Market gardeners keep telling us the same thing: their pickers spend half the day carrying full vegetable crates to the end of the row. I want a small battery-electric field cart that follows the picker by itself. It carries two standard crates, 600 x 400 mm and about 200 high, 50 kg together, and turns round in a 2 m headland. We'd build about 20 a year.

It has to stay under 1.6 m long, 800 mm wide and 750 mm high, and nobody should have to lift a crate higher than 500 mm. Leave at least 80 mm clear underneath. It should manage 5 km/h, climb and hold on 15 degrees fully loaded, and stop within half a metre on the level. Run it on 24 V, for three hours at 250 W average, and make it IP54 because it'll be out in rain and mud. I'd like 70 kg empty, so two people can get it onto a trailer. If it dies in the field, one person must be able to push it. People will lean on it, so allow for 300 N down on the nose, 200 N on the stop button and 150 N on whatever it sees with.

Parts and labour should come in under 9,000 euros a cart. We're a small field-machinery workshop: there's no money for moulds or dies, and one fitter with hand tools puts each cart together and looks after it later.

## Design

**Turning in two metres**

The headland settles the steering. With a steered front axle at 35 degrees and a 531 mm wheelbase, the turning centre lies 531 / tan 35 = 758 mm beside the rear axle, and the front corner of the nose sweeps a circle of about 2.6 m. Steered tyres would also need room that I want for the body. So the wheels stay parallel and the cart steers by driving its two sides at different speeds. Turning about its middle, the nose corner is 690 mm out, which makes a 1.38 m circle.

Skidding costs force. I keep the wheelbase (531) shorter than the track (580) to limit it. For a laden mass of 130 kg and a friction of 0.7, each side needs about 0.7 x 1,275 x 531 / (2 x 580) = 410 N, plus some 60 N of rolling drag.

The tyres are 4.00-8 tractor pattern, 410 mm across. They grip soil, and their air is the only springing. A 500 mm tyre would push the deck to about 534 mm, over the loading limit. With these, the deck is at 444 mm, and the tread clears the screw heads under it by 28 mm.

**One motor a side**

Four wheel motors would mean four gearboxes, four brakes and four driver channels, and the price aim rules them out. One 500 W gearmotor a side drives both its wheels by chain, so a wheel that loses grip leaves the torque to its neighbour. The right drive is the left one turned half round, so both use the same pieces.

The motor gives 1.6 N m at 3,000 rpm. A 21:1 planetary gearbox and 13:26 sprockets make 42:1, so the wheels turn at 71 rpm, or 5.5 km/h. The gearbox gives 30 N m steadily and 60 N m peak. At the tyre that is 30 x 2 / 0.205 = 293 N a side, and 585 N peak, before chain losses. The slope pulls with 130 x 9.81 x sin 15 = 330 N. With a tenth of the weight as rolling drag the climb needs about 450 N, against 586 N from both sides.

Peak chain pull is 60 / 0.0265 = 2.3 kN, against the 17.8 kN that an 08B chain must bear. The gearbox sits 256 mm from one axle and 358 mm from the other, so each side has a 60-link and a 76-link chain. The gearmotor's plate slides on four studs, and an eccentric below lifts it by up to 8 mm. The fitter reaches both through a cover in the side wall.

The gearmotors reach 237 mm inward. End to end they would need 474 mm, and the body is 340 wide. They therefore lie side by side across the body, with the battery beneath the rear one.

**Brakes between rolling and tipping**

Each motor has a 1 N m spring brake: 42 / 0.205 = 205 N at the tyres, 410 N for two, and perhaps 455 N with friction in the gearing. That holds the 330 N slope. The upper limit is tipping, and it sets the wheelbase and the length of the deck. With all 50 kg in the front crate, slid 45 mm forward to the cage, the centre of mass is about 176 mm behind the front axle and 390 mm up, so the cart tips downhill at 1,232 x 176 / 390 = 556 N. On a 470 mm wheelbase, with 165 mm for the crate to slide, it would tip at 1,232 x 94 / 390 = 297 N, on the slope alone. The driver's own braking is held to 455 N as well. Uphill, with the load in the rear crate and that slid 27 mm back, the limit is 1,232 x 173 / 390 = 547 N, so the computer cuts the ramp to 0.5 m/s²: 330 + 65 = 395 N.

One lever on the rear panel releases both brakes for pushing, and its contact stops the drive.

**A body that carries overhung wheels**

Aluminium is the answer to the mass target: the 680 x 960 x 2.5 deck plate weighs 4.4 kg, and in steel it would be 13. The base, side walls and end panels are 2.5 mm 5052, laser-cut, with the walls and panels bent. That needs no dies at 20 a year. Inside each side wall stands a 5 mm 6061 wall, and the chains run in the 57.5 mm bay between them.

Each axle runs in two 6005 bearings 73 mm apart, with the tyre's middle 116 mm outside the outer one. The inner bearing therefore presses down with 1.6 times the wheel load. I stand the inner walls on the end floor bars, which pass that force to the end panels. With all the load in the front crate, each front wheel carries about 425 N on the level. With a side force of 300 N at the tyre while skidding, the axle sees 49 + 61 = 110 N m at its 25 mm seat, or 72 MPa. It is turned and ground from 42CrMo4.

The bearing housings are turned from 6061, with spigots that locate in bored seats. Pilot posts bring both walls' bores into line. The rims are in two pieces, a turned disc and a spun barrel, so the fitter can slip a stiff small tyre on by hand. Spinning needs only a mandrel.

**Deck and nose**

Two crates lie crosswise between rails 620 mm apart. The rim and the cage round the control box are stock 30 x 30 slotted profile, sawn and tapped, with bought brackets. A welded frame would need a jig and could not be adjusted with hand tools.

The deck rests on two 20 mm square bars across the body. With the load in the front crate, slid forward, and 300 N on the nose, the front bar carries 397 + 416 = 813 N, besides the deck's own weight. At its bracket, through the tapped hole, that makes 407 x 155 / 933 = 68 MPa.

The laser scanner sits low in front on a 5 mm bent bracket. Its front view is clear, but the front tyres stand beside it, so only about 180 of its 270 degrees are useful. It reports only to the computer, so it must give way to a safety-rated one wired to the safety relay. People beside and behind go unseen, so before release the cart needs a contact edge round the deck and nose and, as a kneeling picker's legs lie below that, another low round the tyres, where the 800 mm width leaves 52 mm a side. Both must trip the safety relay; how they are mounted, and how slowly the cart must turn for them, has to be worked out. Until then this need is missed: the model has neither edge.

**Power, cables and water**

Three hours at 250 W is 750 Wh. A 24 V, 40 Ah pack holds 960 Wh. It sits toward the rear, against the weight of the cage, and slides out through a hatch on two HDPE runners. Its plug mates blind.

The motor driver is bolted to an inner wall, which spreads its heat in a closed body. Cables run in saddles on the inner walls and over a bridge above the rear motor. The stop button acts through a safety relay: the motors ramp down at once, and 0.5 s after the press the contactors and brakes drop. The lid and covers close on 3 mm foam held to 2 mm by spacers, lip seals close the outer housings, and the sheet seams get sealant.

**Building it and getting back in**

The drive frame is built on the bench from the inside outward: inner walls with the shelves between them, gearmotors, axles, chains, then side walls. It drops onto the base and floor bars. End panels, wiring, battery and lid follow, then the deck and wheels. For service, two plugs and eight screws free the whole deck.

**Check against the brief**

- Following the picker: not shown; how the computer tells the picker from crops and other people has to be worked out.
- Length 1,156 with the sign on the nose, width 695 over the hub screws, height 654, against 1,600, 800 and 750: met.
- Headland: 1.38 m circle about the middle, with both crates full. With only the rear crate full it pivots further back, and on the rear axle itself the circle is 1.90 m, or 1.96 m with a contact edge 25 mm thick; to be tested, as is the drag on soft soil.
- Loading height: met, 444 mm onto the deck, over a rim 30 mm higher (474, against 500).
- Ground clearance: met, 109 mm under the base's screw heads against 80. The scanner's cable loop hangs to about 97 mm and could snag, so it must be clipped up to the bracket.
- Payload: 68 MPa in the front deck bar against 240 at yield, and 3 x 72 = 216 at the axle's sharp shoulder against about 500 in fatigue, quenched and tempered: both easy. The brackets under the bars and the deck sheet between bar and rail are to be tested.
- Speed: met, 5.5 km/h against 5.
- Climbing 15 degrees: the force is there on paper, and the 395 N of slope and ramp stay below the 547 that tip the cart with a crate slid back; soft soil is to be tested.
- Holding 15 degrees: met, 410 N against 330, and with a crate slid downhill the cart tips only at 547.
- Stopping on the level: 0.39 m at 3 m/s², which leaves 0.11 m, or 0.07 s, to react; to be tested, and the top speed cut toward 5 km/h if that is too short. Down 15 degrees it takes 1.2 to 1.9 m, the price of not tipping. The picker may be just ahead, so the computer holds it to 2.5 km/h there: 130 x 0.69² / (2 x 80) = 0.39 m. On the estimated mass, the 547 N that tip the cart are a fifth above the 455 N of braking.
- Three hours at 250 W: met by capacity.
- IP54, and heat in the closed body: to be tested.
- Empty mass: missed. I estimate 80 kg, of which the wheels with their axles are 24. Lifted without its 9 kg battery it is 71, and the contact edges come on top; would that do?
- 300 N on the nose: to be tested, for the cage's brackets. On the estimated mass the empty cart tips at 785 x 255 / 405 = 494 N at the front edge on the level. With a 470 mm wheelbase and 120 mm more deck in front it would be 785 x 216 / 555 = 305 N, too close to 300 for an estimate. Facing down 15 degrees with all 50 kg in the front crate, slid forward, 1,275 x 69 / 522 = 169 N tips it, and about 256 N when empty: missed there. The nose must get shorter and the wheelbase longer, or may leaning there be ruled out?
- 150 N on the scanner: 56 MPa in the bracket, or 92 at the hood's front edge, against 160 at yield, which is easy; the thin front panel that holds it is to be tested.
- 200 N on the stop button: to be tested.
- Pushing by hand: the brakes release, but the wheels still turn the gearboxes; effort to be tested. The lever stays out, so on a slope the cart can roll away: it has to spring back when let go, and move from under the deck to the rim, where one person can hold it while pushing.
- 9,000 euros: not costed, which has to be done before release. Two motors instead of four, shared left and right pieces, stock profile and no dies all serve it.

design.py (build123d, millimetres) builds the pieces and their assembly, and ends with product, the parts list, where each made piece names the folder of its shop programs. Its other words: bodies: what moves as one, the first standing still; joins: how the copies of a body hold; joints: a tree, each at 0 in the pose drawn; couples: gears, screws, belts and cables; rolls: how it runs on the floor; cables: drawn only; order: each copy with the way it comes from, and how far; show: about six seconds of the product at work; along: threaded on before the wire is fixed; carries: the load of its use; yearly: how many are made in a year; spec: the ratings, loads, sizes and flows of such a product; drives: what moves each axis; tools: tool points with their payload; unit: two parts of one bought reducer or screw. Part 1 of 4:

FILE: design.py
"""Follow-me field cart: four-wheel skid steer, one chain drive a side, a flat deck and a control cage.

The front is toward -y and the cart's left toward +x. The right drive is the left one turned half round about z.
"""
import math
from collections import defaultdict
from contextlib import contextmanager
from functools import partial

from build123d import *


# ------------------------------------------------------------------ slotted profile 30 x 30, slot 8, and its connectors
PROFILE, PROFILE_R = 30, 2
HALF = PROFILE / 2
SLOT_W, SLOT_LIP, SLOT_ROOM, SLOT_SIDE, SLOT_FLOOR, SLOT_DEPTH = 8.2, 2, 16.6, 5.5, 9.6, 9
CORE_D, CORE_THREAD, CORE_DEPTH = 6.8, 8, 20
VOID_D, VOID_AT = 4.2, 11.6
LEG_T, LEG_L, BRACKET_W, RIB_T = 3.5, 28, 28, 2.5
FLUTES, FLUTE_W, FLUTE_DEPTH = (5.5, 8.5, 11.5), 1.4, 0.6  # in a bracket's cheeks, from its corner
CUBE_BORE, PLUG_D, PLUG_T = 18, 20, 1.5

# ------------------------------------------------------------------ deck and cage
DECK_W, DECK_L, DECK_T, DECK_FRONT, DECK_Z = 680, 960, 2.5, -475, 444  # it leaves the crates little room to slide
DECK_REAR = DECK_FRONT + DECK_L
SIDE_RAIL_L, END_RAIL_L = DECK_L - 2 * PROFILE, DECK_W - 2 * PROFILE
RAIL_X = DECK_W / 2 - HALF
SIDE_RAIL_SCREWS = (-395, -195, 5, 205, 405)
END_RAIL_SCREWS = (-240, 0, 240)
MEMBER_SCREWS = (-250, -85, 85, 250)
CAGE_W, CAGE_D, CAGE_H = 330, 255, 180
CAGE_Z, CAGE_REAR = DECK_Z + PROFILE, DECK_FRONT + 2 * PROFILE
CAGE_FRONT, CAGE_X = CAGE_REAR - CAGE_D, CAGE_W / 2 - HALF
CAGE_CROSS_L, CAGE_SIDE_L, CAGE_POST_L = (v - 2 * PROFILE for v in (CAGE_W, CAGE_D, CAGE_H))
CAGE_PLATE_D, CAGE_PLATE_T = 66, DECK_T
BOX_SCREW_X, BOX_SCREW_Y = 100, CAGE_FRONT + 50
CRATE_L, CRATE_W, CRATE_H, CRATE_Y = 596, 396, 195, (-172, 230)

# ------------------------------------------------------------------ control box; places on the lid are about the box's middle
BOX_W, BOX_D, BOX_H, BOX_T = 260, 190, 100, 1.5
BOX_Y, BOX_TOP = CAGE_REAR - PROFILE - 2 - BOX_D / 2, CAGE_Z + BOX_H
BOX_SKIRT, BOX_LIP, BOX_SIDE_Z, BOX_SIDE_Y = BOX_H - 1, 22, 13, (-60, 60)
BUTTON_HOLE, BUTTON_PITCH, BUTTON_ROW, BUTTON_DEPTH = 22.3, 56, -56, 36
GREEN_AT, BLUE_AT, WHITE_AT = ((k * BUTTON_PITCH, BUTTON_ROW) for k in (-1, 0, 1))
READY_AT, RED_AT, STOP_AT, KNOB_AT, KEY_AT, GAUGE_AT = (-25, 22), (47, 37), (97, 44), (-24, 59), (-60, 77), (-93, 40)
KNOB_HOLE, GAUGE_CUT = 10.3, (25, 57)
LEGENDS = (*((x, y - 21) for x, y in (GREEN_AT, BLUE_AT, WHITE_AT)), (79, 19))
NAME_PLATE, RAIL_PLATE, LEGEND, PLATE_T, NAME_Z = (206, 62, 5), (146, 40, 1), (30, 9, 1), 1, CAGE_Z + 66
LOOM_AT, STRIP_AT, STRIP_HOLES, STRIP_WAYS, STRIP_PITCH = (30, 22), (0, -24), (-80, 80), 12, 12
KEY_TURN = 90  # it stands at on; off lies anticlockwise, away from the knob

# ------------------------------------------------------------------ wheels; z runs outward from the tyre's middle
WHEELBASE, TRACK, TYRE_R, TYRE_W = 531, 580, 205, 104  # tyre 4.00-8
AXLE_Y, AXLE_Z = WHEELBASE / 2, TYRE_R
CARCASS_R, LUGS, LUG_SWEEP, LUG_TOP, LUG_FOOT = 187, 15, 24, 11, 20
FRONT_LUG, REAR_LUG, VALVE_ANGLE = 129, 73, 245
SEAT_R, SEAT_Z, FLANGE_R = 101.2, 38, 112.7  # 8 inch rim, 3 inch wide: bead seats d202.4, flanges 11.5 high
SEAT_L, SEAT_TAPER, HEEL_R, TOE_Z = 12, 5, 3, 29
SPLIT_Z, WELL_R = SEAT_Z - SEAT_L, SEAT_R - SEAT_L * math.tan(math.radians(SEAT_TAPER))
DISC_FACE, DISC_BACK, DISC_WEB, DISC_EDGE = 45, 31, 4, 3
BOSS_FOOT_R, BOSS_TOP_R, BOSS_Z, RECESS_R, RECESS_Z = 46, 39, 53, 33, 49
POCKET_R, SPIGOT_R, SPIGOT_H, RING_POCKET_W, RING_POCKET_ARC = (37, 79), 81, 2, 12, 26
RIM_SCREWS, RIM_SCREW_R, VALVE_R, VALVE_HOLE = 8, 89, 70, 9
BARREL_T, BARREL_BEND, BARREL_LIP = 2, 4, 7
HUB_D, HUB_PILOT, HUB_FLANGE_D, HUB_FLANGE_T, HUB_BACK, HUB_SCREWS, HUB_SCREW_R = 40, 38, 74, 5, -10, 6, 30
HUB_THREAD_DEPTH, HUB_END, AXLE_END = 13, 42.5, 43  # the disc's web is drawn onto the axle's end
WASHER_D, WASHER_T = 36, 3

# ------------------------------------------------------------------ body
BODY_W, BODY_L, BODY_TOP, FLOOR, SHEET = 340, 710, 428, 115, 2.5
BASE_W, BASE_L, BASE_R = 430, 736, 12
BASE_Z, BODY_X, BODY_Y = FLOOR - SHEET, BODY_W / 2, BODY_L / 2
WALL_X, WALL_Y = BODY_X - SHEET, BODY_Y - SHEET
FLANGE, FLANGE_HOLE = 25, 15
SEAM_X = BODY_X - FLANGE_HOLE
FOOT_Y, LID_PITCH = (-280, -95, 95, 280), 90
LID_X, LID_Y = ([k * LID_PITCH for k in range(-n, n + 1)] for n in (1, 3))
BAR, BAR_L, PANEL_SCREW_X = 20, 280, 115
BAR_Y, BAR_FOOT_X, TRAY_SCREW_X = (-WALL_Y + BAR / 2, 0, WALL_Y - BAR / 2), (-90, 0, 90), 55
MEMBER_Y, MEMBER_Z = BODY_Y + HALF, DECK_Z - DECK_T - BAR  # the deck bars, 31 clear of the treads
PANEL_Z = (285, MEMBER_Z - HALF)
LID_T, GASKET_T, GASKET_GAP, GASKET_W, SPACER_D, SEAL_L = 1.5, 3, 2, 21, 8, 25
LID_SPOTS = (*((s * SEAM_X, y) for s in (-1, 1) for y in LID_Y), *((x, s * (BODY_Y - FLANGE_HOLE)) for s in (-1, 1) for x in LID_X))
VENT_AT, VENT_D = (-48, 197), 14
LAN_GLAND, LEAD_GROMMET = (35, 193), (58, 146)
LOOM_X, STOP_X, SOCKET_Z, SOCKET_BACK, SOCKET_NOSE, PLUG_END = 22, 50, 405, 12, 13, 56
HATCH_W, HATCH_H, HATCH_Z, HATCH_RIM, HATCH_SILL, HATCH_LIP = 152, 170, 226, 24, 15, 12
HATCH_SPOTS = tuple((s * (HATCH_W + HATCH_RIM) / 2, v) for s in (-1, 1) for v in (-75, 0, 75))
ISOLATOR_AT, SOCKET_AT, FUSES_AT, FUSE_HOLE = (-76, 375), (100, 365), ((-20, 350), (10, 350)), 12.2  # on the rear panel
LEVER_AT, LEVER_HOLES, LEVER_PIVOT, LEVER_CRANK, LEVER_BACK, LEVER_TURN = (-15, 392), ((0, -22), (0, 22)), 16, 8, 15, 90  # the brake release
LEVER_W, LEVER_FORK, LEVER_PAST = 18, 13, 10  # its crank ends that many degrees past dead centre

# ------------------------------------------------------------------ left drive; places on the walls are (y, z)
INNER_X, INNER_T, INNER_Y, INNER_Z, INNER_R = 105, 5, 310, (FLOOR + BAR, 415), 15
BAY_X = INNER_X + INNER_T
CLEAT_L, CLEAT_W, CLEAT_H, CLEAT_HOLE, CLEAT_THREAD_DEPTH = 26, 15, 20, 16.5, 13
INNER_FOOT_Y, INNER_FOOT_Z, INNER_FOOT_R = BAR_Y[-1] + CLEAT_W / 2, (160, 200), 3  # the inner wall's feet reach out over the end floor bars
CLEAT_SPOTS, CLEAT_SCREW_X = [(y, INNER_Z[0] + CLEAT_H / 2) for y in (BAR_Y[0], BAR_Y[-1])], BAY_X + CLEAT_HOLE
MOTOR_AT, PILOT_D, MOTOR_PCD, GEARBOX_WAY, TAIL_WAY = (-59, 356), 50, 70, 90, 86
COVER_AT = (MOTOR_AT[0], 323)  # the chain cover, a second use of the hatch
# The motor plate slides on four studs: 8 up, which takes up 8 of wear in either chain, and 3 to each side to even the two out
SLIDE_T, SLIDE_W, SLIDE_Z, SLIDE_STUDS, SLIDE_SLOT, SLIDE_DROP = 6, 144, (-55, 49), (58, 35), (14, 20), 3
PIVOT_AT, CAM_R, CAM_CENTRE, CAM_TAB, CAM_TAB_ANGLE = (-50, 286), 18, (4, -3), (45, 10), 210  # the eccentric that lifts it
POSTS, POST_D, POST_THREAD_DEPTH = ((-175, 400), (120, 400), (-135, 152), (135, 152), (-61, 208)), 16, 16
PILOT_POSTS, POST_PILOT_D, POST_PILOT_L = ((-264, 395), (264, 395)), 10, 2.2  # they bring both walls' bores into line
WINDOWS = ((-129, 205, 98, 66), (68, 205, 220, 66), (-198, 327, 80, 110), (87, 272, 84, 44))
BEARING_D, BEARING_W, BEARING_RING_D, BEARING_DEPTH = 47, 12, 32, 10  # ball bearing 6005
HOUSING_D, HOUSING_SPIGOT, HOUSING_L, HOUSING_FLANGE_D, HOUSING_FLANGE_T, HOUSING_PCD = 54, 2.4, 20, 82, 5, 70
LIP_SEAL_D, LIP_SEAL_W, LIP_SEAL_DEPTH, HOUSING_MOUTH = 42, 7, 18, 27  # shaft seal 25 x 42 x 7
AXLE_D, BODY_D, SLIP_FIT, PRESS_FIT, END_FLOAT, AXLE_THREAD_DEPTH = 25, 30, 0.02, 0.01, 0.2, 25
AXLE_X = INNER_X - BEARING_DEPTH - 1
SHOULDERS = (INNER_X - BEARING_DEPTH + BEARING_W - AXLE_X, BODY_X + BEARING_DEPTH - BEARING_W - END_FLOAT - AXLE_X)
SEAT_END, AXLE_L = SHOULDERS[1] + BEARING_W + 0.5, TRACK / 2 + AXLE_END - AXLE_X
KEY_W, KEY_H, KEY_SEAT, KEY_WAY = 8, 7, 4, 3.3  # DIN 6885 on 25 and 30
PITCH, ROLLER_D, TOOTH_W, LINK_H, LINK_W, LINK_T, PIN_D, PIN_L, CLIP_PROUD = 12.7, 8.5, 7.2, 11.8, 7.8, 1.5, 4.5, 17, 3.9  # ISO 606 08B-1
DRIVE_TEETH, AXLE_TEETH, GEARBOX_RATIO = 13, 26, 21
GAP_R, GAP_ANGLE, TOOTH_TIP, TOOTH_RELIEF = 4.35, 63, 2.6, (1, 4)
SHORT_X, ROW_PITCH, SHORT_LINKS, LONG_LINKS = 129, 23.8, 60, 76
LONG_X, BETWEEN_ROWS, DRIVE_X, DRIVE_L = SHORT_X + ROW_PITCH, SHORT_X + ROW_PITCH / 2, SHORT_X - TOOTH_W / 2, ROW_PITCH + TOOTH_W
SPROCKET_HUB_D, SPROCKET_L, SPROCKET_SCREW_Z = 63, 25, 16
DRIVE_HUB_D, DRIVE_BORE, DRIVE_KEY, DRIVE_KEY_L, DRIVE_KEY_SEAT, DRIVE_KEY_WAY = 37, 20, 6, 28, 3.5, 2.8
AXLE_KEYS = ((BETWEEN_ROWS - AXLE_X, 25, BODY_D), (TRACK / 2 + (HUB_BACK + AXLE_END) / 2 - AXLE_X, 40, AXLE_D))  # middle, length and shaft

# ------------------------------------------------------------------ battery and electrics
BATTERY, BATTERY_Y, HANDLE_REACH, HANDLE_X = (140, 300, 160), 170, 32, 50  # it lies far back, against the weight of the cage
TRAY_T, TRAY_W, TRAY_H, TRAY_Y, TRAY_Z = 2, 146, 25, (-12, WALL_Y - 1), FLOOR + BAR
RUNNER_W, RUNNER_T, RUNNER_Y, RUNNER_SCREWS, RUNNER_SINK = 25, 5, (25, WALL_Y - 1), (40, BAR_Y[2]), 0.2
BATTERY_Z, BATTERY_FRONT = TRAY_Z + TRAY_T + RUNNER_T, BATTERY_Y - BATTERY[1] / 2
STOP_W, STOP_FOOT, STOP_LIP, STOP_TOP, STOP_WINDOW = 136, 30, 25, BATTERY_Z + BATTERY[2] + 1 + SHEET, (0, 250, 90, 70)
PACK_PLUG, PACK_PLUG_Z, PACK_PLUG_HOLES, PACK_PLUG_NOSE = (54, 22, 25), 178, ((-35, 0), (35, 0)), 14
SHELF_T, SHELF_LIP, SHELF_NEAR, SHELF_Y, SHELF_SCREW_DROP = 2, 22, 125, (145, 240), 13
CONTROL_Z, CONTROL_END, POWER_Z, POWER_END = 275, -290, 311, 255  # the shelves' tops and far ends
BUMPERS, BUMPER_H = ((-35, 240), (35, 240)), 6  # under the power shelf, over the battery
DRIVER_AT, DRIVER_HOLES, CONVERTER_HOLES = (193, 370), tuple((a * 52, b * 35) for a in (-1, 1) for b in (-1, 1)), ((-52, 0), (52, 0))
COMPUTER_AT, COMPUTER_HOLES = (-30, -245), tuple((a * 61, b * 28) for a in (-1, 1) for b in (-1, 1))
GYRO_AT, GYRO_HOLES = (70, -272), ((-21, 0), (21, 0))
HAT_AT, HAT_HOLES, TERMINAL_X, KEY_RELAY_X, RELAY_X = (58, -185), ((-34, 0), (34, 0)), 48, 67, 88
CONTACTORS, CONTACTOR_HOLES = ((-54, 195), (8, 195)), ((-20, 20), (20, -20))
RESISTOR_AT, RESISTOR_HOLES = (50, 175), ((0, -24), (0, 24))
BRIDGE_X, BRIDGE_W, BRIDGE_TOP, BRIDGE_ARM, BRIDGE_FOOT, BRIDGE_SCREWS = -8, 60, 411, 135, 24, ((-26, 139), (10, 139))  # carries the cables over the motors
SADDLE_W, SADDLE_REACH, LOOM_SADDLE, FLAT_SADDLE = 10, 8, (24, 27), (36, 9)
SADDLE_Z, SADDLE_Y = 254, {"left": (-70, 30, 180), "right": (-180, -70, 30)}  # on the inner walls
BRIDGE_SADDLES = ((-26, 5), (-26, 108))
BOARD, BOARD_R, BOARD_AT, STANDOFF_L = (100, 70, 1.6), 3, (-45, -165), 10
BOARD_HOLES = tuple((a * 45, b * 30) for a in (-1, 1) for b in (-1, 1))
BOARD_PLUGS = {"supply": (32, 27), "safe supply": (20, 27), "right brake": (8, 27), "left brake": (-4, 27), "driver": (-28, 27),
               "computer": (-32, -27), "panel": (-3, -27), "gyro": (28, -27)}
SCANNER_Y, SCANNER_Z, SCANNER_D = -442, 285, 110
SHELL_SCREWS, SHELL_SCREW_R, SHELL_SCREW_ANGLE = 4, 46, 45
SCANNER_HOLES, PLUG_BLOCK, PLUG_BLOCK_Y = ((-28, 0), (28, 0), (0, -28)), (48, 28, 45), 32
ARM_W, ARM_L, ARM_H, ARM_T, ARM_R, ARM_SLOT_X, ARM_SLOT_Z = 80, 128, 65, 5, 8, 22, 325

# ------------------------------------------------------------------ standard sizes
CLEAR = {3: 3.4, 4: 4.5, 5: 5.5, 6: 6.6, 8: 9, 10: 11}
BUTTON_HEAD = {3: (5.7, 1.65, 2), 4: (7.6, 2.2, 2.5), 5: (9.5, 2.75, 3), 6: (10.5, 3.3, 4), 8: (14, 4.4, 5), 10: (17.5, 5.5, 6)}  # ISO 7380
CLINCH = {4: (5.4, 7.9, 2), 5: (6.4, 8.7, 2), 6: (8.7, 11, 4)}  # hole, body, height
COUNTERSUNK = {5: (11.2, 3), 6: (13.4, 4)}  # ISO 10642: head, key
STANDOFF_D, STUD_D, M6_WASHER_T, POST_WASHER_T, SLOT_WASHER_T, LEAD_IN = 4.2, 8, 1.6, 3, 4, 0.5
EDGE_BREAK = 0.3  # on the cut edges that hands meet
LEFT, RIGHT, REAR, FRONT, UP, DOWN = (Vector(v) for v in ((1, 0, 0), (-1, 0, 0), (0, 1, 0), (0, -1, 0), (0, 0, 1), (0, 0, -1)))
FOOTED = (Align.CENTER, Align.CENTER, Align.MIN)


# ================================================================== features that many pieces share
def level(z):
    return Plane.XY.offset(z)


def polar(radius, angle):
    return radius * math.cos(math.radians(angle)), radius * math.sin(math.radians(angle))


def ring_of(count, radius, first=0):
    return [polar(radius, first + k * 360 / count) for k in range(count)]


def about(centre, spots):
    return [(centre[0] + u, centre[1] + v) for u, v in spots]


def rounds(plane, spots, d, length, mode=Mode.ADD):
    """Round bosses on a plane of the piece that is being built."""
    with BuildSketch(plane) as sketch:
        with Locations(*spots):
            Circle(d / 2)
    extrude(sketch.sketch, amount=length, mode=mode)


def holes(plane, spots, d, depth):
    rounds(plane, spots, d, depth, Mode.SUBTRACT)


def blocks(plane, spots, w, h, length, r=0, mode=Mode.ADD):
    """Rectangular pads with corners of radius r."""
    with BuildSketch(plane) as sketch:
        with Locations(*spots):
            RectangleRounded(w, h, r) if r else Rectangle(w, h)
    extrude(sketch.sketch, amount=length, mode=mode)


def windows(plane, spots, w, h, depth, r=0):
    blocks(plane, spots, w, h, depth, r, Mode.SUBTRACT)


def slots(plane, spots, length, w, depth, turn=0):
    with BuildSketch(plane) as sketch:
        with Locations(*spots):
            SlotOverall(length, w, rotation=turn)
    extrude(sketch.sketch, amount=depth, mode=Mode.SUBTRACT)


def hexagon(z, flats, length, mode=Mode.ADD):
    with BuildSketch(level(z)) as sketch:
        RegularPolygon(flats / 2, 6, major_radius=False)
    extrude(sketch.sketch, amount=length, mode=mode)


def outline(plane, corners):
    """A polygon; a corner with a third number is rounded by that radius."""
    with BuildSketch(plane) as sketch:
        with BuildLine():
            Polyline(*(c[:2] for c in corners), close=True)
        make_face()
        for u, v, r in (c for c in corners if len(c) == 3):
            fillet(sketch.vertices().sort_by_distance((u, v, 0))[0], r)
    return sketch.sketch


def turned(corners, mode=Mode.ADD):
    """Revolves a section of (r, z) corners about z."""
    revolve(outline(Plane.XZ, corners), Axis.Z, mode=mode)


def tapped(plane, spots, d, pitch, depth):
    """Blind threads that go down from a plane, each with its core hole three pitches deeper."""
    holes(plane, spots, d, -depth)
    holes(plane, spots, d - pitch, -depth - 3 * pitch)


def countersinks(plane, spots, d, rim):
    """Cones of 90 degrees that go down from a plane, from the diameter rim to the hole d."""
    with Locations(plane):
        with Locations(*spots):
            Cone(d / 2, rim / 2, (rim - d) / 2, align=(Align.CENTER, Align.CENTER, Align.MAX), mode=Mode.SUBTRACT)


def broken_rim(blank):
    """A flat plate with both edges of its outline chamfered."""
    with BuildPart() as part:
        add(blank)
        chamfer([edge for face in part.faces().filter_by(Axis.Z) for edge in face.outer_wire().edges()], EDGE_BREAK)
    return part.part


def flange(middle, out, length, t, height, wings=0, r=None):
    """A square bend of inner radius r (t if left out), and its leg, on an edge of a web that lies from z = 0 to t.
    height is overall, and negative for a leg that goes down; wings widen the leg beyond the bend."""
    way, r = UP if height > 0 else DOWN, r or t
    plane = Plane((*middle, 0 if height > 0 else t), x_dir=out, z_dir=out.cross(way))
    with BuildSketch(plane) as bend:
        with Locations((0, r + t)):
            Circle(r + t)
            Circle(r, mode=Mode.SUBTRACT)
        Rectangle(r + t, r + t, align=Align.MIN, mode=Mode.INTERSECT)
    extrude(bend.sketch, amount=length / 2, both=True)
    leg = outline(plane, [(r, r + t), (r + t, r + t), (r + t, abs(height)), (r, abs(height))])
    extrude(leg, amount=length / 2 + wings, both=True)


# ================================================================== chain drive geometry
def pitch_radius(teeth):
    return PITCH / 2 / math.sin(math.pi / teeth)


def laid_chain(axle_y, links):
    """The rollers' places, anticlockwise from the drive sprocket, and the angle of a roller on the axle's sprocket."""
    axle = (axle_y, AXLE_Z)
    gap, line = math.dist(MOTOR_AT, axle), math.atan2(AXLE_Z - MOTOR_AT[1], axle_y - MOTOR_AT[0])
    lean = math.asin((pitch_radius(AXLE_TEETH) - pitch_radius(DRIVE_TEETH)) / gap)
    wheels = ((MOTOR_AT, DRIVE_TEETH, line + math.pi + lean, math.pi - 2 * lean), (axle, AXLE_TEETH, line - lean, math.pi + 2 * lean))  # heading on arrival, wrap
    strand = (links - sum(teeth * wrap / math.tau for _, teeth, _, wrap in wheels)) / 2
    run, rollers = (math.pi / 2 - wheels[0][2]) * DRIVE_TEETH / math.tau % 1, []  # counted in links
    for centre, teeth, heading, wrap in wheels:
        radius, on_wheel = pitch_radius(teeth), teeth * wrap / math.tau
        while run < on_wheel + strand:
            angle, beyond = heading + wrap * min(run / on_wheel, 1), max(run - on_wheel, 0) / strand * gap * math.cos(lean)
            rollers.append((centre[0] + radius * math.sin(angle) + beyond * math.cos(angle), centre[1] - radius * math.cos(angle) + beyond * math.sin(angle)))
            if centre == axle and not beyond:
                phase = math.degrees(angle) - 90
            run += 1
        run -= on_wheel + strand
    return rollers[:links], phase


SHORT_ROLLERS, SHORT_PHASE = laid_chain(-AXLE_Y, SHORT_LINKS)
LONG_ROLLERS, LONG_PHASE = laid_chain(AXLE_Y, LONG_LINKS)
AXLES = ((-AXLE_Y, AXLE_Z), (AXLE_Y, AXLE_Z))
HOUSING_HOLES, MOTOR_SCREWS = ring_of(4, HOUSING_PCD / 2, 45), ring_of(4, MOTOR_PCD / 2, 45)
HOUSING_SPOTS = [spot for axle in AXLES for spot in about(axle, HOUSING_HOLES)]
SLIDE_SPOTS = [(a * SLIDE_STUDS[0], b * SLIDE_STUDS[1]) for a in (-1, 1) for b in (-1, 1)]
STUDS = [*about(MOTOR_AT, SLIDE_SPOTS), PIVOT_AT]
SHELF_SCREWS = [(way * y, z - SHELF_SCREW_DROP) for way, z in ((-1, CONTROL_Z), (1, POWER_Z)) for y in SHELF_Y]  # the right wall uses their mirror images
WALL_TAPS = [*about(DRIVER_AT, DRIVER_HOLES + CONVERTER_HOLES), *((y, SADDLE_Z) for y in sorted({*SADDLE_Y["left"], *SADDLE_Y["right"]}))]
RIM_SPOTS, HUB_SPOTS = ring_of(RIM_SCREWS, RIM_SCREW_R, 180 / RIM_SCREWS), ring_of(HUB_SCREWS, HUB_SCREW_R, 180 / HUB_SCREWS)
DECK_SPOTS = [*((s * RAIL_X, y) for s in (-1, 1) for y in SIDE_RAIL_SCREWS), *((x, y) for y in (DECK_FRONT + HALF, DECK_REAR - HALF) for x in END_RAIL_SCREWS)]
MEMBER_SPOTS = [(x, s * MEMBER_Y) for s in (-1, 1) for x in MEMBER_SCREWS]
BASE_SPOTS = [*((s * SEAM_X, y) for s in (-1, 1) for y in FOOT_Y), *((x, y) for y in BAR_Y for x in BAR_FOOT_X)]
CAGE_PLATE_SPOTS = [(s * x, y) for s in (-1, 1) for x, y in ((BOX_SCREW_X, CAGE_FRONT + HALF), (CAGE_X, BOX_SCREW_Y))]
RUNNER_SPOTS = [[(s * TRAY_SCREW_X, y) for s in (-1, 1)] for y in RUNNER_SCREWS]
STOP_SPOTS = [(s * TRAY_SCREW_X, BAR_Y[1]) for s in (-1, 1)]
CONTROL_NUTS = [*about(COMPUTER_AT, COMPUTER_HOLES), *about(GYRO_AT, GYRO_HOLES), *about(HAT_AT, HAT_HOLES)]
POWER_NUTS = [*about(CONTACTORS[0], CONTACTOR_HOLES), *about(CONTACTORS[1], CONTACTOR_HOLES), *about(RESISTOR_AT, RESISTOR_HOLES), *BRIDGE_SCREWS]


# ================================================================== made pieces: deck and cage
def profile_outline():
    """The profile's outer corners, with a T-slot in each face."""
    half_slot = [(HALF, SLOT_W / 2), (HALF - SLOT_LIP, SLOT_W / 2), (HALF - SLOT_LIP, SLOT_ROOM / 2), (HALF - SLOT_SIDE, SLOT_ROOM / 2), (HALF - SLOT_DEPTH, SLOT_FLOOR / 2)]
    face = [*((u, -v) for u, v in half_slot), *half_slot[::-1], (HALF, HALF, PROFILE_R)]
    return [(u * c - v * s, u * s + v * c, *r) for c, s in ((1, 0), (0, 1), (-1, 0), (0, -1)) for u, v, *r in face]


VOIDS = [(a * VOID_AT, b * VOID_AT) for a in (-1, 1) for b in (-1, 1)]


def rail(length):
    with BuildPart() as part:
        extrude(outline(Plane.XY, profile_outline()), amount=length)
        holes(Plane.XY, [(0, 0)], CORE_D, length)
        holes(Plane.XY, VOIDS, VOID_D, length)
        holes(Plane.XY, [(0, 0)], CORE_THREAD, CORE_DEPTH)
        holes(level(length), [(0, 0)], CORE_THREAD, -CORE_DEPTH)
    return part.part


def make_side_rail():
    return rail(SIDE_RAIL_L)


def make_end_rail():
    return rail(END_RAIL_L)


def make_cage_cross_rail():
    return rail(CAGE_CROSS_L)


def make_cage_side_rail():
    return rail(CAGE_SIDE_L)


def make_cage_post():
    return rail(CAGE_POST_L)


def deck_plate_blank():
    with BuildPart() as part:
        blocks(Plane.XY, [(0, DECK_FRONT + DECK_L / 2)], DECK_W, DECK_L, DECK_T, PROFILE)
        holes(Plane.XY, DECK_SPOTS + MEMBER_SPOTS, CLEAR[6], DECK_T)
    return part.part


def make_deck_plate():
    return broken_rim(deck_plate_blank())


def make_deck_bar():  # tapped, so that the deck finds its threads again
    with BuildPart() as part:
        Box(END_RAIL_L, BAR, BAR, align=FOOTED)
        holes(Plane.XY, [(x, 0) for x in (*MEMBER_SCREWS, -SEAM_X, SEAM_X)], 6, BAR)
    return part.part


def cage_plate_blank():
    with BuildPart() as part:
        blocks(Plane.XY, [(0, CAGE_PLATE_D / 2)], CAGE_W, CAGE_PLATE_D, CAGE_PLATE_T, 2)
        holes(Plane.XY, about((0, -CAGE_FRONT), CAGE_PLATE_SPOTS), CLEAR[6], CAGE_PLATE_T)
        holes(Plane.XY, [(s * BOX_SCREW_X, BOX_SCREW_Y - CAGE_FRONT) for s in (-1, 1)], CLEAR[5], CAGE_PLATE_T)
    return part.part


def make_cage_plate():
    return broken_rim(cage_plate_blank())


def box_cover_blank():
    w, d = BOX_W - 4 * BOX_T, BOX_D - 4 * BOX_T
    with BuildPart() as part:
        Box(w, d, BOX_T, align=FOOTED)
        for s in (-1, 1):
            flange((0, s * d / 2), REAR * s, w, BOX_T, -BOX_SKIRT, wings=2 * BOX_T)
            flange((s * w / 2, 0), LEFT * s, d, BOX_T, -BOX_SKIRT, wings=BOX_T - 0.2)
        holes(Plane.XY, [GREEN_AT, BLUE_AT, WHITE_AT, READY_AT, RED_AT, STOP_AT, KEY_AT], BUTTON_HOLE, BOX_T)
        holes(Plane.XY, [KNOB_AT], KNOB_HOLE, BOX_T)
        windows(Plane.XY, [GAUGE_AT], *GAUGE_CUT, BOX_T)
        holes(Plane.YZ.offset(-BOX_W / 2), [(y, BOX_SIDE_Z - BOX_H + BOX_T) for y in BOX_SIDE_Y], CLEAR[4], BOX_W)
    return part.part


def make_box_cover():
    at_side, at_end = (lambda e: math.isclose(abs(e.center().X), BOX_W / 2)), (lambda e: math.isclose(abs(e.center().Y), BOX_D / 2))
    with BuildPart() as part:
        add(box_cover_blank())
        rim = part.edges().group_by(Axis.Z)[0].filter_by(lambda e: at_side(e) or at_end(e))
        corners = part.edges().filter_by(at_side).filter_by(at_end)
        chamfer([*rim, *corners], EDGE_BREAK)
    return part.part


def make_box_floor():
    w, d = BOX_W - 6 * BOX_T, BOX_D - 2 * BOX_T - 1
    with BuildPart() as part:
        Box(w, d, BOX_T, align=FOOTED)
        for s in (-1, 1):
            flange((s * w / 2, 0), LEFT * s, d, BOX_T, BOX_LIP)
        holes(Plane.YZ.offset(-BOX_W / 2), [(y, BOX_SIDE_Z) for y in BOX_SIDE_Y], CLINCH[4][0], BOX_W)
        holes(Plane.XY, [(s * BOX_SCREW_X, BOX_SCREW_Y - BOX_Y) for s in (-1, 1)], CLINCH[5][0], BOX_T)
        holes(Plane.XY, [(x, STRIP_AT[1]) for x in STRIP_HOLES], CLINCH[4][0], BOX_T)
        holes(Plane.XY, [LOOM_AT], 16.2, BOX_T)  # gland M16
        holes(Plane.XY, [STOP_AT], 12.2, BOX_T)  # gland M12
    return part.part


def sign_plate(w, h, r):
    with BuildPart() as part:
        blocks(Plane.XY, [(0, 0)], w, h, PLATE_T, r)
    return part.part


def make_name_plate():
    return sign_plate(*NAME_PLATE)


def make_rail_plate():
    return sign_plate(*RAIL_PLATE)


def make_legend_plate():
    return sign_plate(*LEGEND)


# ================================================================== made pieces: body
def base_plate_blank():
    with BuildPart() as part:
        blocks(Plane.XY, [(0, 0)], BASE_W, BASE_L, SHEET, BASE_R)
        holes(Plane.XY, BASE_SPOTS, CLEAR[6], SHEET)
    return part.part


def make_base_plate():
    return broken_rim(base_plate_blank())


def side_wall_blank(stock):
    """stock is left in the bores, which are finished together in one set-up."""
    length, height, middle = 2 * WALL_Y - 4 * SHEET, BODY_TOP - FLOOR - 4 * SHEET, (BODY_TOP + FLOOR) / 2
    line = SHEET - FLANGE_HOLE
    with BuildPart() as part:
        blocks(Plane.XY, [(0, middle)], length, height, SHEET)
        for s in (-1, 1):
            flange((0, middle + s * height / 2), REAR * s, length, SHEET, -FLANGE)
            flange((s * length / 2, middle), LEFT * s, height, SHEET, -FLANGE)
        wall_bores(SHEET, stock)
        windows(Plane.XY, [COVER_AT], HATCH_W, HATCH_H, SHEET, 4)
        holes(Plane.XY, about(COVER_AT, HATCH_SPOTS), CLINCH[5][0], SHEET)
        holes(Plane.XZ.offset(-FLOOR), [(y, line) for y in FOOT_Y], CLINCH[6][0], -SHEET)
        holes(Plane.XZ.offset(-BODY_TOP), [(y, line) for y in LID_Y], CLINCH[5][0], SHEET)
        holes(Plane.YZ.offset(-WALL_Y), [(z, line) for z in PANEL_Z], CLINCH[6][0], 2 * WALL_Y)
    return part.part


def wall_bores(t, stock):
    """What both walls of a chain bay share: the seats of the bearing housings and of the posts."""
    holes(Plane.XY, AXLES, HOUSING_D - 2 * stock, t)
    holes(Plane.XY, PILOT_POSTS, POST_PILOT_D - 2 * stock, t)
    holes(Plane.XY, HOUSING_SPOTS, CLINCH[5][0], t)
    holes(Plane.XY, POSTS, CLEAR[6], t)


def make_side_wall():
    return side_wall_blank(0)


def inner_wall_blank(stock):
    """The ways of both motors are open to the top. With its sprocket and plate taken off behind the chain cover, a gearmotor moves inward and lifts out."""
    tail, rise = (-MOTOR_AT[0], MOTOR_AT[1]), INNER_Z[1] - MOTOR_AT[1]
    end = [(INNER_FOOT_Y, INNER_Z[0], INNER_FOOT_R), (INNER_FOOT_Y, INNER_FOOT_Z[0], INNER_R), (INNER_Y, INNER_FOOT_Z[1], INNER_R), (INNER_Y, INNER_Z[1], INNER_R)]
    with BuildPart() as part:
        extrude(outline(Plane.XY, [*end, *((-y, z, r) for y, z, r in end[::-1])]), amount=INNER_T)
        wall_bores(INNER_T, stock)
        holes(Plane.XY, CLEAT_SPOTS, CLEAR[6], INNER_T)
        for centre, w in ((MOTOR_AT, GEARBOX_WAY), (tail, TAIL_WAY)):  # the second passes the other motor's brake
            holes(Plane.XY, [centre], w, INNER_T)
            windows(Plane.XY, about(centre, [(0, rise / 2)]), w, rise, INNER_T)
        fillet(part.edges().filter_by(Axis.Z).group_by(Axis.Y)[-1].filter_by(lambda e: abs(e.center().X) < INNER_Y / 2), 4)
        holes(Plane.XY, STUDS, STUD_D, INNER_T)
        for y, z, w, h in WINDOWS:
            windows(Plane.XY, [(y, z)], w, h, INNER_T, 12)
        holes(Plane.XY, [(s * y, z) for s in (-1, 1) for y, z in SHELF_SCREWS], CLEAR[5], INNER_T)
        holes(Plane.XY, WALL_TAPS, 4, INNER_T)
    return part.part


def make_inner_wall():
    with BuildPart() as part:
        add(inner_wall_blank(0))
        countersinks(Plane((0, 0, 0), x_dir=LEFT, z_dir=DOWN), [(y, -z) for y, z in AXLES], HOUSING_D, HOUSING_D + 2 * LEAD_IN)
    return part.part


def end_panel():
    """The sheet that both ends share, seen from outside."""
    top = BODY_TOP - 2 * SHEET
    blocks(Plane.XY, [(0, (FLOOR + top) / 2)], 2 * WALL_X, top - FLOOR, SHEET)
    flange((0, top), REAR, 2 * (BODY_X - FLANGE - 1), SHEET, -FLANGE)
    holes(Plane.XY, [(s * SEAM_X, z) for s in (-1, 1) for z in PANEL_Z], CLEAR[6], SHEET)
    holes(Plane.XY, [(s * PANEL_SCREW_X, FLOOR + BAR / 2) for s in (-1, 1)], CLEAR[6], SHEET)
    holes(Plane.XZ.offset(-BODY_TOP), [(x, SHEET - FLANGE_HOLE) for x, y in LID_SPOTS if y > LID_Y[-1]], CLINCH[5][0], SHEET)


def make_front_panel():
    with BuildPart() as part:
        end_panel()
        holes(Plane.XY, [VENT_AT], VENT_D, SHEET)
        holes(Plane.XY, [LAN_GLAND], 12.2, SHEET)  # gland M12
        holes(Plane.XY, [(STOP_X, SOCKET_Z), (LOOM_X, SOCKET_Z)], 16.2, SHEET)  # M12 sockets with an M16 mounting thread
        holes(Plane.XY, [LEAD_GROMMET], 9, SHEET)
        holes(Plane.XY, [(s * ARM_SLOT_X, ARM_SLOT_Z) for s in (-1, 1)], CLINCH[6][0], SHEET)
    return part.part


def make_rear_panel():
    with BuildPart() as part:
        end_panel()
        windows(Plane.XY, [(0, HATCH_Z)], HATCH_W, HATCH_H, SHEET, 4)
        holes(Plane.XY, about((0, HATCH_Z), HATCH_SPOTS), CLINCH[5][0], SHEET)
        for spots, d in (((ISOLATOR_AT, SOCKET_AT, LEVER_AT), BUTTON_HOLE), (FUSES_AT, FUSE_HOLE), (about(LEVER_AT, LEVER_HOLES), CLINCH[4][0])):
            holes(Plane.XY, [(-x, z) for x, z in spots], d, SHEET)
    return part.part


HATCH_SIZE, SPACER_HOLE = (HATCH_W + 2 * HATCH_RIM, HATCH_H + 2 * HATCH_SILL), SPACER_D - 0.2


def make_hatch():
    with BuildPart() as part:
        blocks(Plane.XY, [(0, 0)], *HATCH_SIZE, LID_T)
        for s in (-1, 1):  # the lips keep it flat on the gasket
            flange((0, s * HATCH_SIZE[1] / 2), REAR * s, HATCH_SIZE[0], LID_T, HATCH_LIP)
        holes(Plane.XY, HATCH_SPOTS, CLEAR[5], LID_T)
    return part.part


def make_hatch_gasket():
    with BuildPart() as part:
        blocks(Plane.XY, [(0, 0)], *HATCH_SIZE, GASKET_T, 4)
        holes(Plane.XY, HATCH_SPOTS, SPACER_HOLE, GASKET_T)
        windows(Plane.XY, [(0, 0)], HATCH_W, HATCH_H, GASKET_T, 4)
    return part.part


def lid_sheet(t, hole):
    blocks(Plane.XY, [(0, 0)], BODY_W - 8, BODY_L - 8, t, 4)
    holes(Plane.XY, LID_SPOTS, hole, t)


def make_lid():
    with BuildPart() as part:
        lid_sheet(LID_T, CLEAR[5])
    return part.part


def make_lid_gasket():
    with BuildPart() as part:
        lid_sheet(GASKET_T, SPACER_HOLE)
        windows(Plane.XY, [(0, 0)], BODY_W - 8 - 2 * GASKET_W, BODY_L - 8 - 2 * GASKET_W, GASKET_T, 4)
    return part.part


def make_floor_bar():
    with BuildPart() as part:
        Box(BAR_L, BAR, BAR, align=FOOTED)
        holes(Plane.XY, [(x, 0) for x in (*BAR_FOOT_X, -CLEAT_SCREW_X, CLEAT_SCREW_X)], 6, BAR)
        holes(Plane.XY, [(s * TRAY_SCREW_X, 0) for s in (-1, 1)], 5, BAR)
        holes(Plane.XZ.offset(-BAR / 2), [(s * PANEL_SCREW_X, BAR / 2) for s in (-1, 1)], 6, BAR)
    return part.part


def make_wall_cleat():  # ties a foot of an inner wall to the floor bar that it stands on
    with BuildPart() as part:
        Box(CLEAT_L, CLEAT_W, CLEAT_H, align=(Align.MIN, Align.CENTER, Align.CENTER))
        holes(level(-CLEAT_H / 2), [(CLEAT_HOLE, 0)], CLEAR[6], CLEAT_H)
        holes(Plane.YZ, [(0, 0)], 5, CLEAT_HOLE)
        holes(Plane.YZ, [(0, 0)], 6, CLEAT_THREAD_DEPTH)
    return part.part


def make_battery_tray():
    w, length, middle = TRAY_W - 4 * TRAY_T, TRAY_Y[1] - TRAY_Y[0], sum(TRAY_Y) / 2
    with BuildPart() as part:
        blocks(Plane.XY, [(0, middle)], w, length, TRAY_T)
        for s in (-1, 1):
            flange((s * w / 2, middle), LEFT * s, length, TRAY_T, TRAY_H)
        holes(Plane.XY, STOP_SPOTS + RUNNER_SPOTS[1], CLEAR[5], TRAY_T)
        holes(Plane.XY, RUNNER_SPOTS[0], CLINCH[5][0], TRAY_T)
    return part.part


def make_battery_runner():  # the battery slides on two of these, over sunk screws
    spots = [(0, y) for y in RUNNER_SCREWS]
    with BuildPart() as part:
        blocks(Plane.XY, [(0, sum(RUNNER_Y) / 2)], RUNNER_W, RUNNER_Y[1] - RUNNER_Y[0], RUNNER_T)
        holes(Plane.XY, spots, CLEAR[5], RUNNER_T)
        countersinks(level(RUNNER_T), spots, CLEAR[5], COUNTERSUNK[5][0] + 2 * RUNNER_SINK)
    return part.part


def z_bracket(x, w, foot_z, top, t, foot, arm):
    """An upright web with a foot at its lower edge and an arm at its upper one."""
    blocks(Plane.XY, [(x, (foot_z + top) / 2)], w, top - foot_z - 4 * t, t)
    flange((x, foot_z + 2 * t), FRONT, w, t, foot)
    flange((x, top - 2 * t), REAR, w, t, arm)


def make_battery_stop():  # carries the battery's plug, and its lip holds the battery down
    with BuildPart() as part:
        z_bracket(0, STOP_W, TRAY_Z + TRAY_T, STOP_TOP, SHEET, STOP_FOOT, -STOP_LIP)
        holes(Plane.XZ.offset(-TRAY_Z - TRAY_T), [(x, BATTERY_FRONT - y) for x, y in STOP_SPOTS], CLEAR[5], -SHEET)
        windows(Plane.XY, [(0, PACK_PLUG_Z)], *PACK_PLUG[:2], SHEET, 2)
        holes(Plane.XY, about((0, PACK_PLUG_Z), PACK_PLUG_HOLES), CLINCH[4][0], SHEET)
        windows(Plane.XY, [STOP_WINDOW[:2]], *STOP_WINDOW[2:], SHEET, 12)
    return part.part


def make_cable_bridge():
    with BuildPart() as part:
        z_bracket(BRIDGE_X, BRIDGE_W, POWER_Z, BRIDGE_TOP, SHELF_T, -BRIDGE_FOOT, BRIDGE_ARM)
        for z, spots, d in ((POWER_Z, BRIDGE_SCREWS, CLEAR[4]), (BRIDGE_TOP - SHELF_T, BRIDGE_SADDLES, CLINCH[4][0])):
            holes(Plane.XZ.offset(-z), [(x, SHELF_NEAR + SHELF_T - y) for x, y in spots], d, -SHELF_T)
    return part.part


def shelf(end, nuts):
    way = math.copysign(1, end)
    w, length, middle = 2 * INNER_X - 4 * SHELF_T, abs(end) - SHELF_NEAR, (end + way * SHELF_NEAR) / 2
    blocks(Plane.XY, [(0, middle)], w, length, SHELF_T)
    for s in (-1, 1):
        flange((s * w / 2, middle), LEFT * s, length, SHELF_T, -SHELF_LIP)
    holes(Plane.YZ.offset(-INNER_X), [(way * y, SHELF_T - SHELF_SCREW_DROP) for y in SHELF_Y], CLINCH[5][0], 2 * INNER_X)
    holes(Plane.XY, nuts, CLINCH[4][0], SHELF_T)


def make_control_shelf():
    with BuildPart() as part:
        shelf(CONTROL_END, CONTROL_NUTS)
        holes(Plane.XY, about(BOARD_AT, BOARD_HOLES), STANDOFF_D, SHELF_T)
    return part.part


def make_power_shelf():
    with BuildPart() as part:
        shelf(POWER_END, POWER_NUTS)
    return part.part


def make_scanner_bracket():
    root = -BODY_Y - SCANNER_Y - ARM_R - ARM_T
    tip = root + ARM_R + ARM_T - ARM_L
    with BuildPart() as part:
        extrude(outline(Plane.XY, [(-ARM_W / 2, tip, 30), (ARM_W / 2, tip, 30), (ARM_W / 2, root), (-ARM_W / 2, root)]), amount=ARM_T)
        flange((0, root), REAR, ARM_W, ARM_T, ARM_H, r=ARM_R)
        holes(Plane.XY, SCANNER_HOLES, CLEAR[4], ARM_T)
        windows(Plane.XY, [(0, PLUG_BLOCK_Y)], PLUG_BLOCK[0] + 2, PLUG_BLOCK[1] + 2, ARM_T, 3)
        slots(Plane.XZ.offset(-root - ARM_R), [(s * ARM_SLOT_X, ARM_SLOT_Z - SCANNER_Z + ARM_T) for s in (-1, 1)], 14, CLEAR[6], -ARM_T, turn=90)  # to level the scan
    return part.part


def make_io_board():
    with BuildPart() as part:
        blocks(Plane.XY, [(0, 0)], *BOARD, BOARD_R)
        holes(Plane.XY, BOARD_HOLES, 3.2, BOARD[2])
    return part.part


# ================================================================== made pieces: drive and wheels
def axle_side():
    seat, body, r, (inner, outer) = (AXLE_D + PRESS_FIT) / 2, (BODY_D - SLIP_FIT) / 2, (AXLE_D - SLIP_FIT) / 2, SHOULDERS
    return [(seat - LEAD_IN, 0), (seat, LEAD_IN), (seat, inner), (body - LEAD_IN, inner), (body, inner + LEAD_IN), (body, outer - LEAD_IN), (body - LEAD_IN, outer),
            (seat, outer), (seat, SEAT_END), (r, SEAT_END), (r, AXLE_L - 1), (r - 1, AXLE_L)]


def make_axle():  # its shoulders lie between the two bearings
    with BuildPart() as part:
        turned([(0, 0), *axle_side(), (0, AXLE_L)])
        tapped(level(AXLE_L), [(0, 0)], 10, 1.5, AXLE_THREAD_DEPTH)
        for middle, length, d in AXLE_KEYS:
            slots(Plane.YZ.offset(d / 2), [(0, middle)], length, KEY_W, -KEY_SEAT, turn=90)
    return part.part


def housing_side():
    spigot, rim, boss = (HOUSING_D - SLIP_FIT) / 2, HOUSING_FLANGE_D / 2, HOUSING_D / 2
    return [(spigot - LEAD_IN, -HOUSING_SPIGOT), (spigot, LEAD_IN - HOUSING_SPIGOT), (spigot, 0), (rim - LEAD_IN, 0), (rim, LEAD_IN), (rim, HOUSING_FLANGE_T - LEAD_IN),
            (rim - LEAD_IN, HOUSING_FLANGE_T), (boss, HOUSING_FLANGE_T, 1), (boss, HOUSING_L - 1), (boss - 1, HOUSING_L)]


def housing_bore():
    seat, seal, mouth = (BEARING_D - PRESS_FIT) / 2, LIP_SEAL_D / 2, HOUSING_MOUTH / 2
    return [(seat + LEAD_IN, -HOUSING_SPIGOT), (seat, LEAD_IN - HOUSING_SPIGOT), (seat, BEARING_DEPTH), (seal + LEAD_IN, BEARING_DEPTH), (seal, BEARING_DEPTH + LEAD_IN),
            (seal, LIP_SEAL_DEPTH), (mouth, LIP_SEAL_DEPTH), (mouth, HOUSING_L)]


def make_bearing_housing():  # its spigot locates it in the wall
    with BuildPart() as part:
        turned([*housing_side(), *housing_bore()[::-1]])
        holes(Plane.XY, HOUSING_HOLES, CLEAR[5], HOUSING_FLANGE_T)
    return part.part


def motor_plate_blank(stock):
    with BuildPart() as part:
        blocks(Plane.XY, [(0, sum(SLIDE_Z) / 2)], SLIDE_W, SLIDE_Z[1] - SLIDE_Z[0], SLIDE_T, 6)
        holes(Plane.XY, [(0, 0)], PILOT_D - 2 * stock, SLIDE_T)
        holes(Plane.XY, MOTOR_SCREWS, CLEAR[6], SLIDE_T)
        windows(Plane.XY, about((0, -SLIDE_DROP), SLIDE_SPOTS), *SLIDE_SLOT, SLIDE_T, STUD_D / 2)
    return part.part


def make_motor_plate():
    with BuildPart() as part:
        add(motor_plate_blank(0))
        countersinks(level(SLIDE_T), MOTOR_SCREWS, CLEAR[6], COUNTERSUNK[6][0])
        countersinks(Plane((0, 0, 0), z_dir=DOWN), [(0, 0)], PILOT_D, PILOT_D + 2 * LEAD_IN)
    return part.part


def make_eccentric():  # turned by its tab and locked by its nut, it also stops the chains from pulling the plate down
    length, w = CAM_TAB
    with BuildPart() as part:
        rounds(Plane.XY, [CAM_CENTRE], 2 * CAM_R, SLIDE_T)
        with BuildSketch():
            with Locations(polar(length / 2, CAM_TAB_ANGLE)):
                SlotOverall(length, w, rotation=CAM_TAB_ANGLE)
        extrude(amount=SLIDE_T)
        holes(Plane.XY, [(0, 0)], STUD_D + 0.3, SLIDE_T)
    return part.part


def keyway(bore, w, depth, z0, z1):
    windows(level(z0), [((bore / 2 + depth) / 2, 0)], bore / 2 + depth, w, z1 - z0)


def bore_side(d, z0, z1):
    return [(d / 2 + LEAD_IN, z1), (d / 2, z1 - LEAD_IN), (d / 2, z0 + LEAD_IN), (d / 2 + LEAD_IN, z0)]

def hub_side():
    r, pilot, rim, back = HUB_D / 2, (HUB_PILOT - 0.05) / 2, HUB_FLANGE_D / 2, DISC_BACK - HUB_FLANGE_T
    return [(r - LEAD_IN, HUB_BACK), (r, HUB_BACK + LEAD_IN), (r, back, 2), (rim - LEAD_IN, back), (rim, back + LEAD_IN), (rim, DISC_BACK - LEAD_IN),
            (rim - LEAD_IN, DISC_BACK), (pilot, DISC_BACK), (pilot, HUB_END - LEAD_IN), (pilot - LEAD_IN, HUB_END)]


def make_hub():
    with BuildPart() as part:
        turned([*hub_side(), *bore_side(AXLE_D, HUB_BACK, HUB_END)])
        keyway(AXLE_D, KEY_W, KEY_WAY, HUB_BACK, HUB_END)
        holes(level(DISC_BACK), HUB_SPOTS, CLEAR[6], -HUB_FLANGE_T)
    return part.part


def make_hub_washer():
    with BuildPart() as part:
        turned([(CLEAR[10] / 2, 0), (WASHER_D / 2, 0), (WASHER_D / 2, WASHER_T - 1), (WASHER_D / 2 - 1, WASHER_T), (CLEAR[10] / 2, WASHER_T)])
    return part.part


def disc_back():
    return [(SPIGOT_R - 0.1 - LEAD_IN, SPLIT_Z - SPIGOT_H), (SPIGOT_R - 0.1, SPLIT_Z - SPIGOT_H + LEAD_IN), (SPIGOT_R - 0.1, SPLIT_Z),
            (WELL_R, SPLIT_Z, LEAD_IN), (SEAT_R, SEAT_Z, HEEL_R), (FLANGE_R, SEAT_Z, DISC_EDGE)]


def disc_bore():
    r = HUB_PILOT / 2
    return [(POCKET_R[1], SPLIT_Z - SPIGOT_H), (POCKET_R[1], DISC_BACK), (r + LEAD_IN, DISC_BACK), (r, DISC_BACK + LEAD_IN), (r, AXLE_END), (CLEAR[10] / 2, AXLE_END)]


def disc_face():
    return [(FLANGE_R, DISC_FACE, DISC_EDGE), (BOSS_FOOT_R, DISC_FACE, 4), (BOSS_TOP_R, BOSS_Z, 4), (RECESS_R + 2, BOSS_Z)]


def make_wheel_disc():
    with BuildPart() as part:
        turned([*disc_back(), *disc_face(), (RECESS_R, RECESS_Z), (CLEAR[10] / 2, RECESS_Z), *disc_bore()[::-1]])
        turned([(POCKET_R[0], DISC_BACK), (POCKET_R[1], DISC_BACK), (POCKET_R[1], DISC_FACE - DISC_WEB), (POCKET_R[0], DISC_FACE - DISC_WEB)], Mode.SUBTRACT)
        with BuildSketch(level(SPLIT_Z)):  # a pocket between each two rim screws
            with PolarLocations(0, RIM_SCREWS):
                SlotArc(CenterArc((0, 0), RIM_SCREW_R, -RING_POCKET_ARC / 2, RING_POCKET_ARC, mode=Mode.PRIVATE), RING_POCKET_W)
        extrude(amount=DISC_FACE - DISC_WEB - SPLIT_Z, mode=Mode.SUBTRACT)
        holes(level(SPLIT_Z), RIM_SPOTS, CLEAR[5], DISC_FACE - SPLIT_Z)
        holes(level(DISC_BACK), [(VALVE_R, 0)], VALVE_HOLE, DISC_FACE - DISC_BACK)
        tapped(Plane((0, 0, DISC_BACK), x_dir=LEFT, z_dir=DOWN), HUB_SPOTS, 6, 1, HUB_THREAD_DEPTH)
    return part.part


def barrel_side(inset):
    """The barrel's face toward the tyre, or the one a wall further in: floor, well, tapered seat, flange and its rolled lip."""
    depth = SPLIT_Z + SEAT_Z
    heel = SEAT_R - inset * math.tan(math.radians(45 - SEAT_TAPER / 2))
    return [(SPIGOT_R, inset), (WELL_R - inset, inset, BARREL_BEND + BARREL_T - inset), (WELL_R - inset, depth - SEAT_L + inset * math.tan(math.radians(SEAT_TAPER / 2))),
            (heel, depth + inset, HEEL_R + inset), (FLANGE_R - inset, depth + inset, HEEL_R + BARREL_T - inset), (FLANGE_R - inset, depth + BARREL_LIP)]


def make_rim_barrel():
    with BuildPart() as part:
        turned([*barrel_side(0), *barrel_side(BARREL_T)[::-1]])
        holes(Plane.XY, RIM_SPOTS, CLINCH[5][0], BARREL_T)
        holes(Plane.YZ, [(0, SPLIT_Z)], VALVE_HOLE, SEAT_R)
    return part.part


POST_L = WALL_X - BAY_X


def post_side(pilot=0):
    """A post's outline, with a spigot of that length on each end."""
    r, spigot = POST_D / 2, (POST_PILOT_D - SLIP_FIT) / 2
    end = [(spigot - LEAD_IN, -pilot), (spigot, LEAD_IN - pilot), (spigot, 0)] * bool(pilot) + [(r - LEAD_IN, 0), (r, LEAD_IN)]
    return [*end, *((u, POST_L - z) for u, z in end[::-1])]


def post(pilot):
    with BuildPart() as part:
        turned([(0, -pilot), *post_side(pilot), (0, POST_L + pilot)])
        tapped(level(POST_L + pilot), [(0, 0)], 6, 1, POST_THREAD_DEPTH)
        tapped(Plane(z_dir=DOWN, origin=(0, 0, -pilot)), [(0, 0)], 6, 1, POST_THREAD_DEPTH)
    return part.part


def make_spacer_post():
    return post(0)


def make_pilot_post():
    return post(POST_PILOT_L)


# ================================================================== bought: fasteners and connectors
def button_screw(d, length):
    head, height, key = BUTTON_HEAD[d]
    tip = min(0.12 * d, 0.6)
    with BuildPart() as part:
        with BuildSketch(Plane.XZ):
            with BuildLine():
                Polyline((0.2 * head, height), (0, height), (0, -length), (d / 2 - tip, -length), (d / 2, tip - length), (d / 2, 0), (head / 2, 0), (head / 2, 0.15 * height))
                RadiusArc((head / 2, 0.15 * height), (0.2 * head, height), -0.55 * head)
            make_face()
        revolve(axis=Axis.Z)
        hexagon(height, key, -0.6 * height, Mode.SUBTRACT)
    return part.part


def countersunk_screw(d, length):
    head, key = COUNTERSUNK[d]
    with BuildPart() as part:
        turned([(0, 0), (0, -length), (0.4 * d, -length), (d / 2, 0.1 * d - length), (d / 2, (d - head) / 2), (head / 2, 0)])
        hexagon(0, key, -0.4 * d, Mode.SUBTRACT)
    return part.part


def set_screw(d, length):
    with BuildPart() as part:
        turned([(0, 0), (0, -length), (d / 2 - 0.6, -length), (d / 2, 0.6 - length), (d / 2, 0), ])
        hexagon(0, d / 2, -0.39 * length, Mode.SUBTRACT)
    return part.part


def washer(bore, d, t):
    with BuildPart() as part:
        Cylinder(d / 2, t, align=FOOTED)
        Hole(bore / 2)
    return part.part


def thin_nut(d, flats, t):
    with BuildPart() as part:
        hexagon(0, flats, t)
        Hole(d / 2)
    return part.part


def make_lock_nut():
    with BuildPart() as part:
        hexagon(0, 13, 6.8)
        turned([(0, 6.8), (6.1, 6.8), (5.2, 9.2), (0, 9.2)])
        Hole(STUD_D / 2)
    return part.part


def clinch_nut(d):
    shank, body, height = CLINCH[d]
    with BuildPart() as part:
        turned([(d / 2, -0.9), (shank / 2, -0.9), (shank / 2, 0), (body / 2, 0), (body / 2, height), (d / 2, height)])
    return part.part


def gland(d, flats, length, bore):
    with BuildPart() as part:
        turned([(0, -8), (d / 2, -8), (d / 2, 0), (0.47 * d, 0), (0.47 * d, 5.5), (0.55 * flats, 5.5), (0.55 * flats, length, 4), (0, length)])
        hexagon(0, flats, 3.5)
        Hole(bore / 2)
    return part.part


def make_stud():
    r = STUD_D / 2
    with BuildPart() as part:
        turned([(0, 0), (r, 0), (r, 24.4), (r - 0.6, 25), (0, 25)])
    return part.part


def make_bumper():
    with BuildPart() as part:
        turned([(0, 0), (0, -BUMPER_H), (8.4, -BUMPER_H), (10, 0)])
    return part.part


def saddle(w, h):
    """A one-screw cable saddle whose opening is w wide and h high"""
    with BuildPart() as part:
        blocks(Plane.XY, [(0, 0)], 2 * (SADDLE_REACH - 2), SADDLE_W, 3)
        blocks(Plane.XY, [(SADDLE_REACH + w / 2, 0)], w + 4, SADDLE_W, h + 2)
        windows(Plane.XY, [(SADDLE_REACH + w / 2, 0)], w, SADDLE_W, h)
        holes(Plane.XY, [(0, 0)], CLEAR[4], 3)
    return part.part


def make_panel_socket():
    with BuildPart() as part:
        turned([(0, -SOCKET_BACK), (8, -SOCKET_BACK), (8, 0), (7.5, 0), (7.5, SOCKET_NOSE), (6, SOCKET_NOSE), (6, 5), (0, 5)])
        hexagon(0, 19, 3.5)
    return part.part


def make_cable_plug():
    with BuildPart() as part:
        turned([(0, 5.5), (6, 5.5), (6, SOCKET_NOSE), (9, SOCKET_NOSE), (9, 25), (8, 25), (8, PLUG_END - 8), (5, PLUG_END), (0, PLUG_END)])
    return part.part


def make_corner_seal():  # fills the relief where two of a side wall's flanges meet
    with BuildPart() as part:
        Box(SEAL_L, 2 * SHEET, 2 * SHEET)
    return part.part


def make_box_corner_seal():
    with BuildPart() as part:
        Sphere(2 * BOX_T)
        Box(2 * BOX_T, 2 * BOX_T, 2 * BOX_T, align=Align.MIN, mode=Mode.INTERSECT)
    return part.part
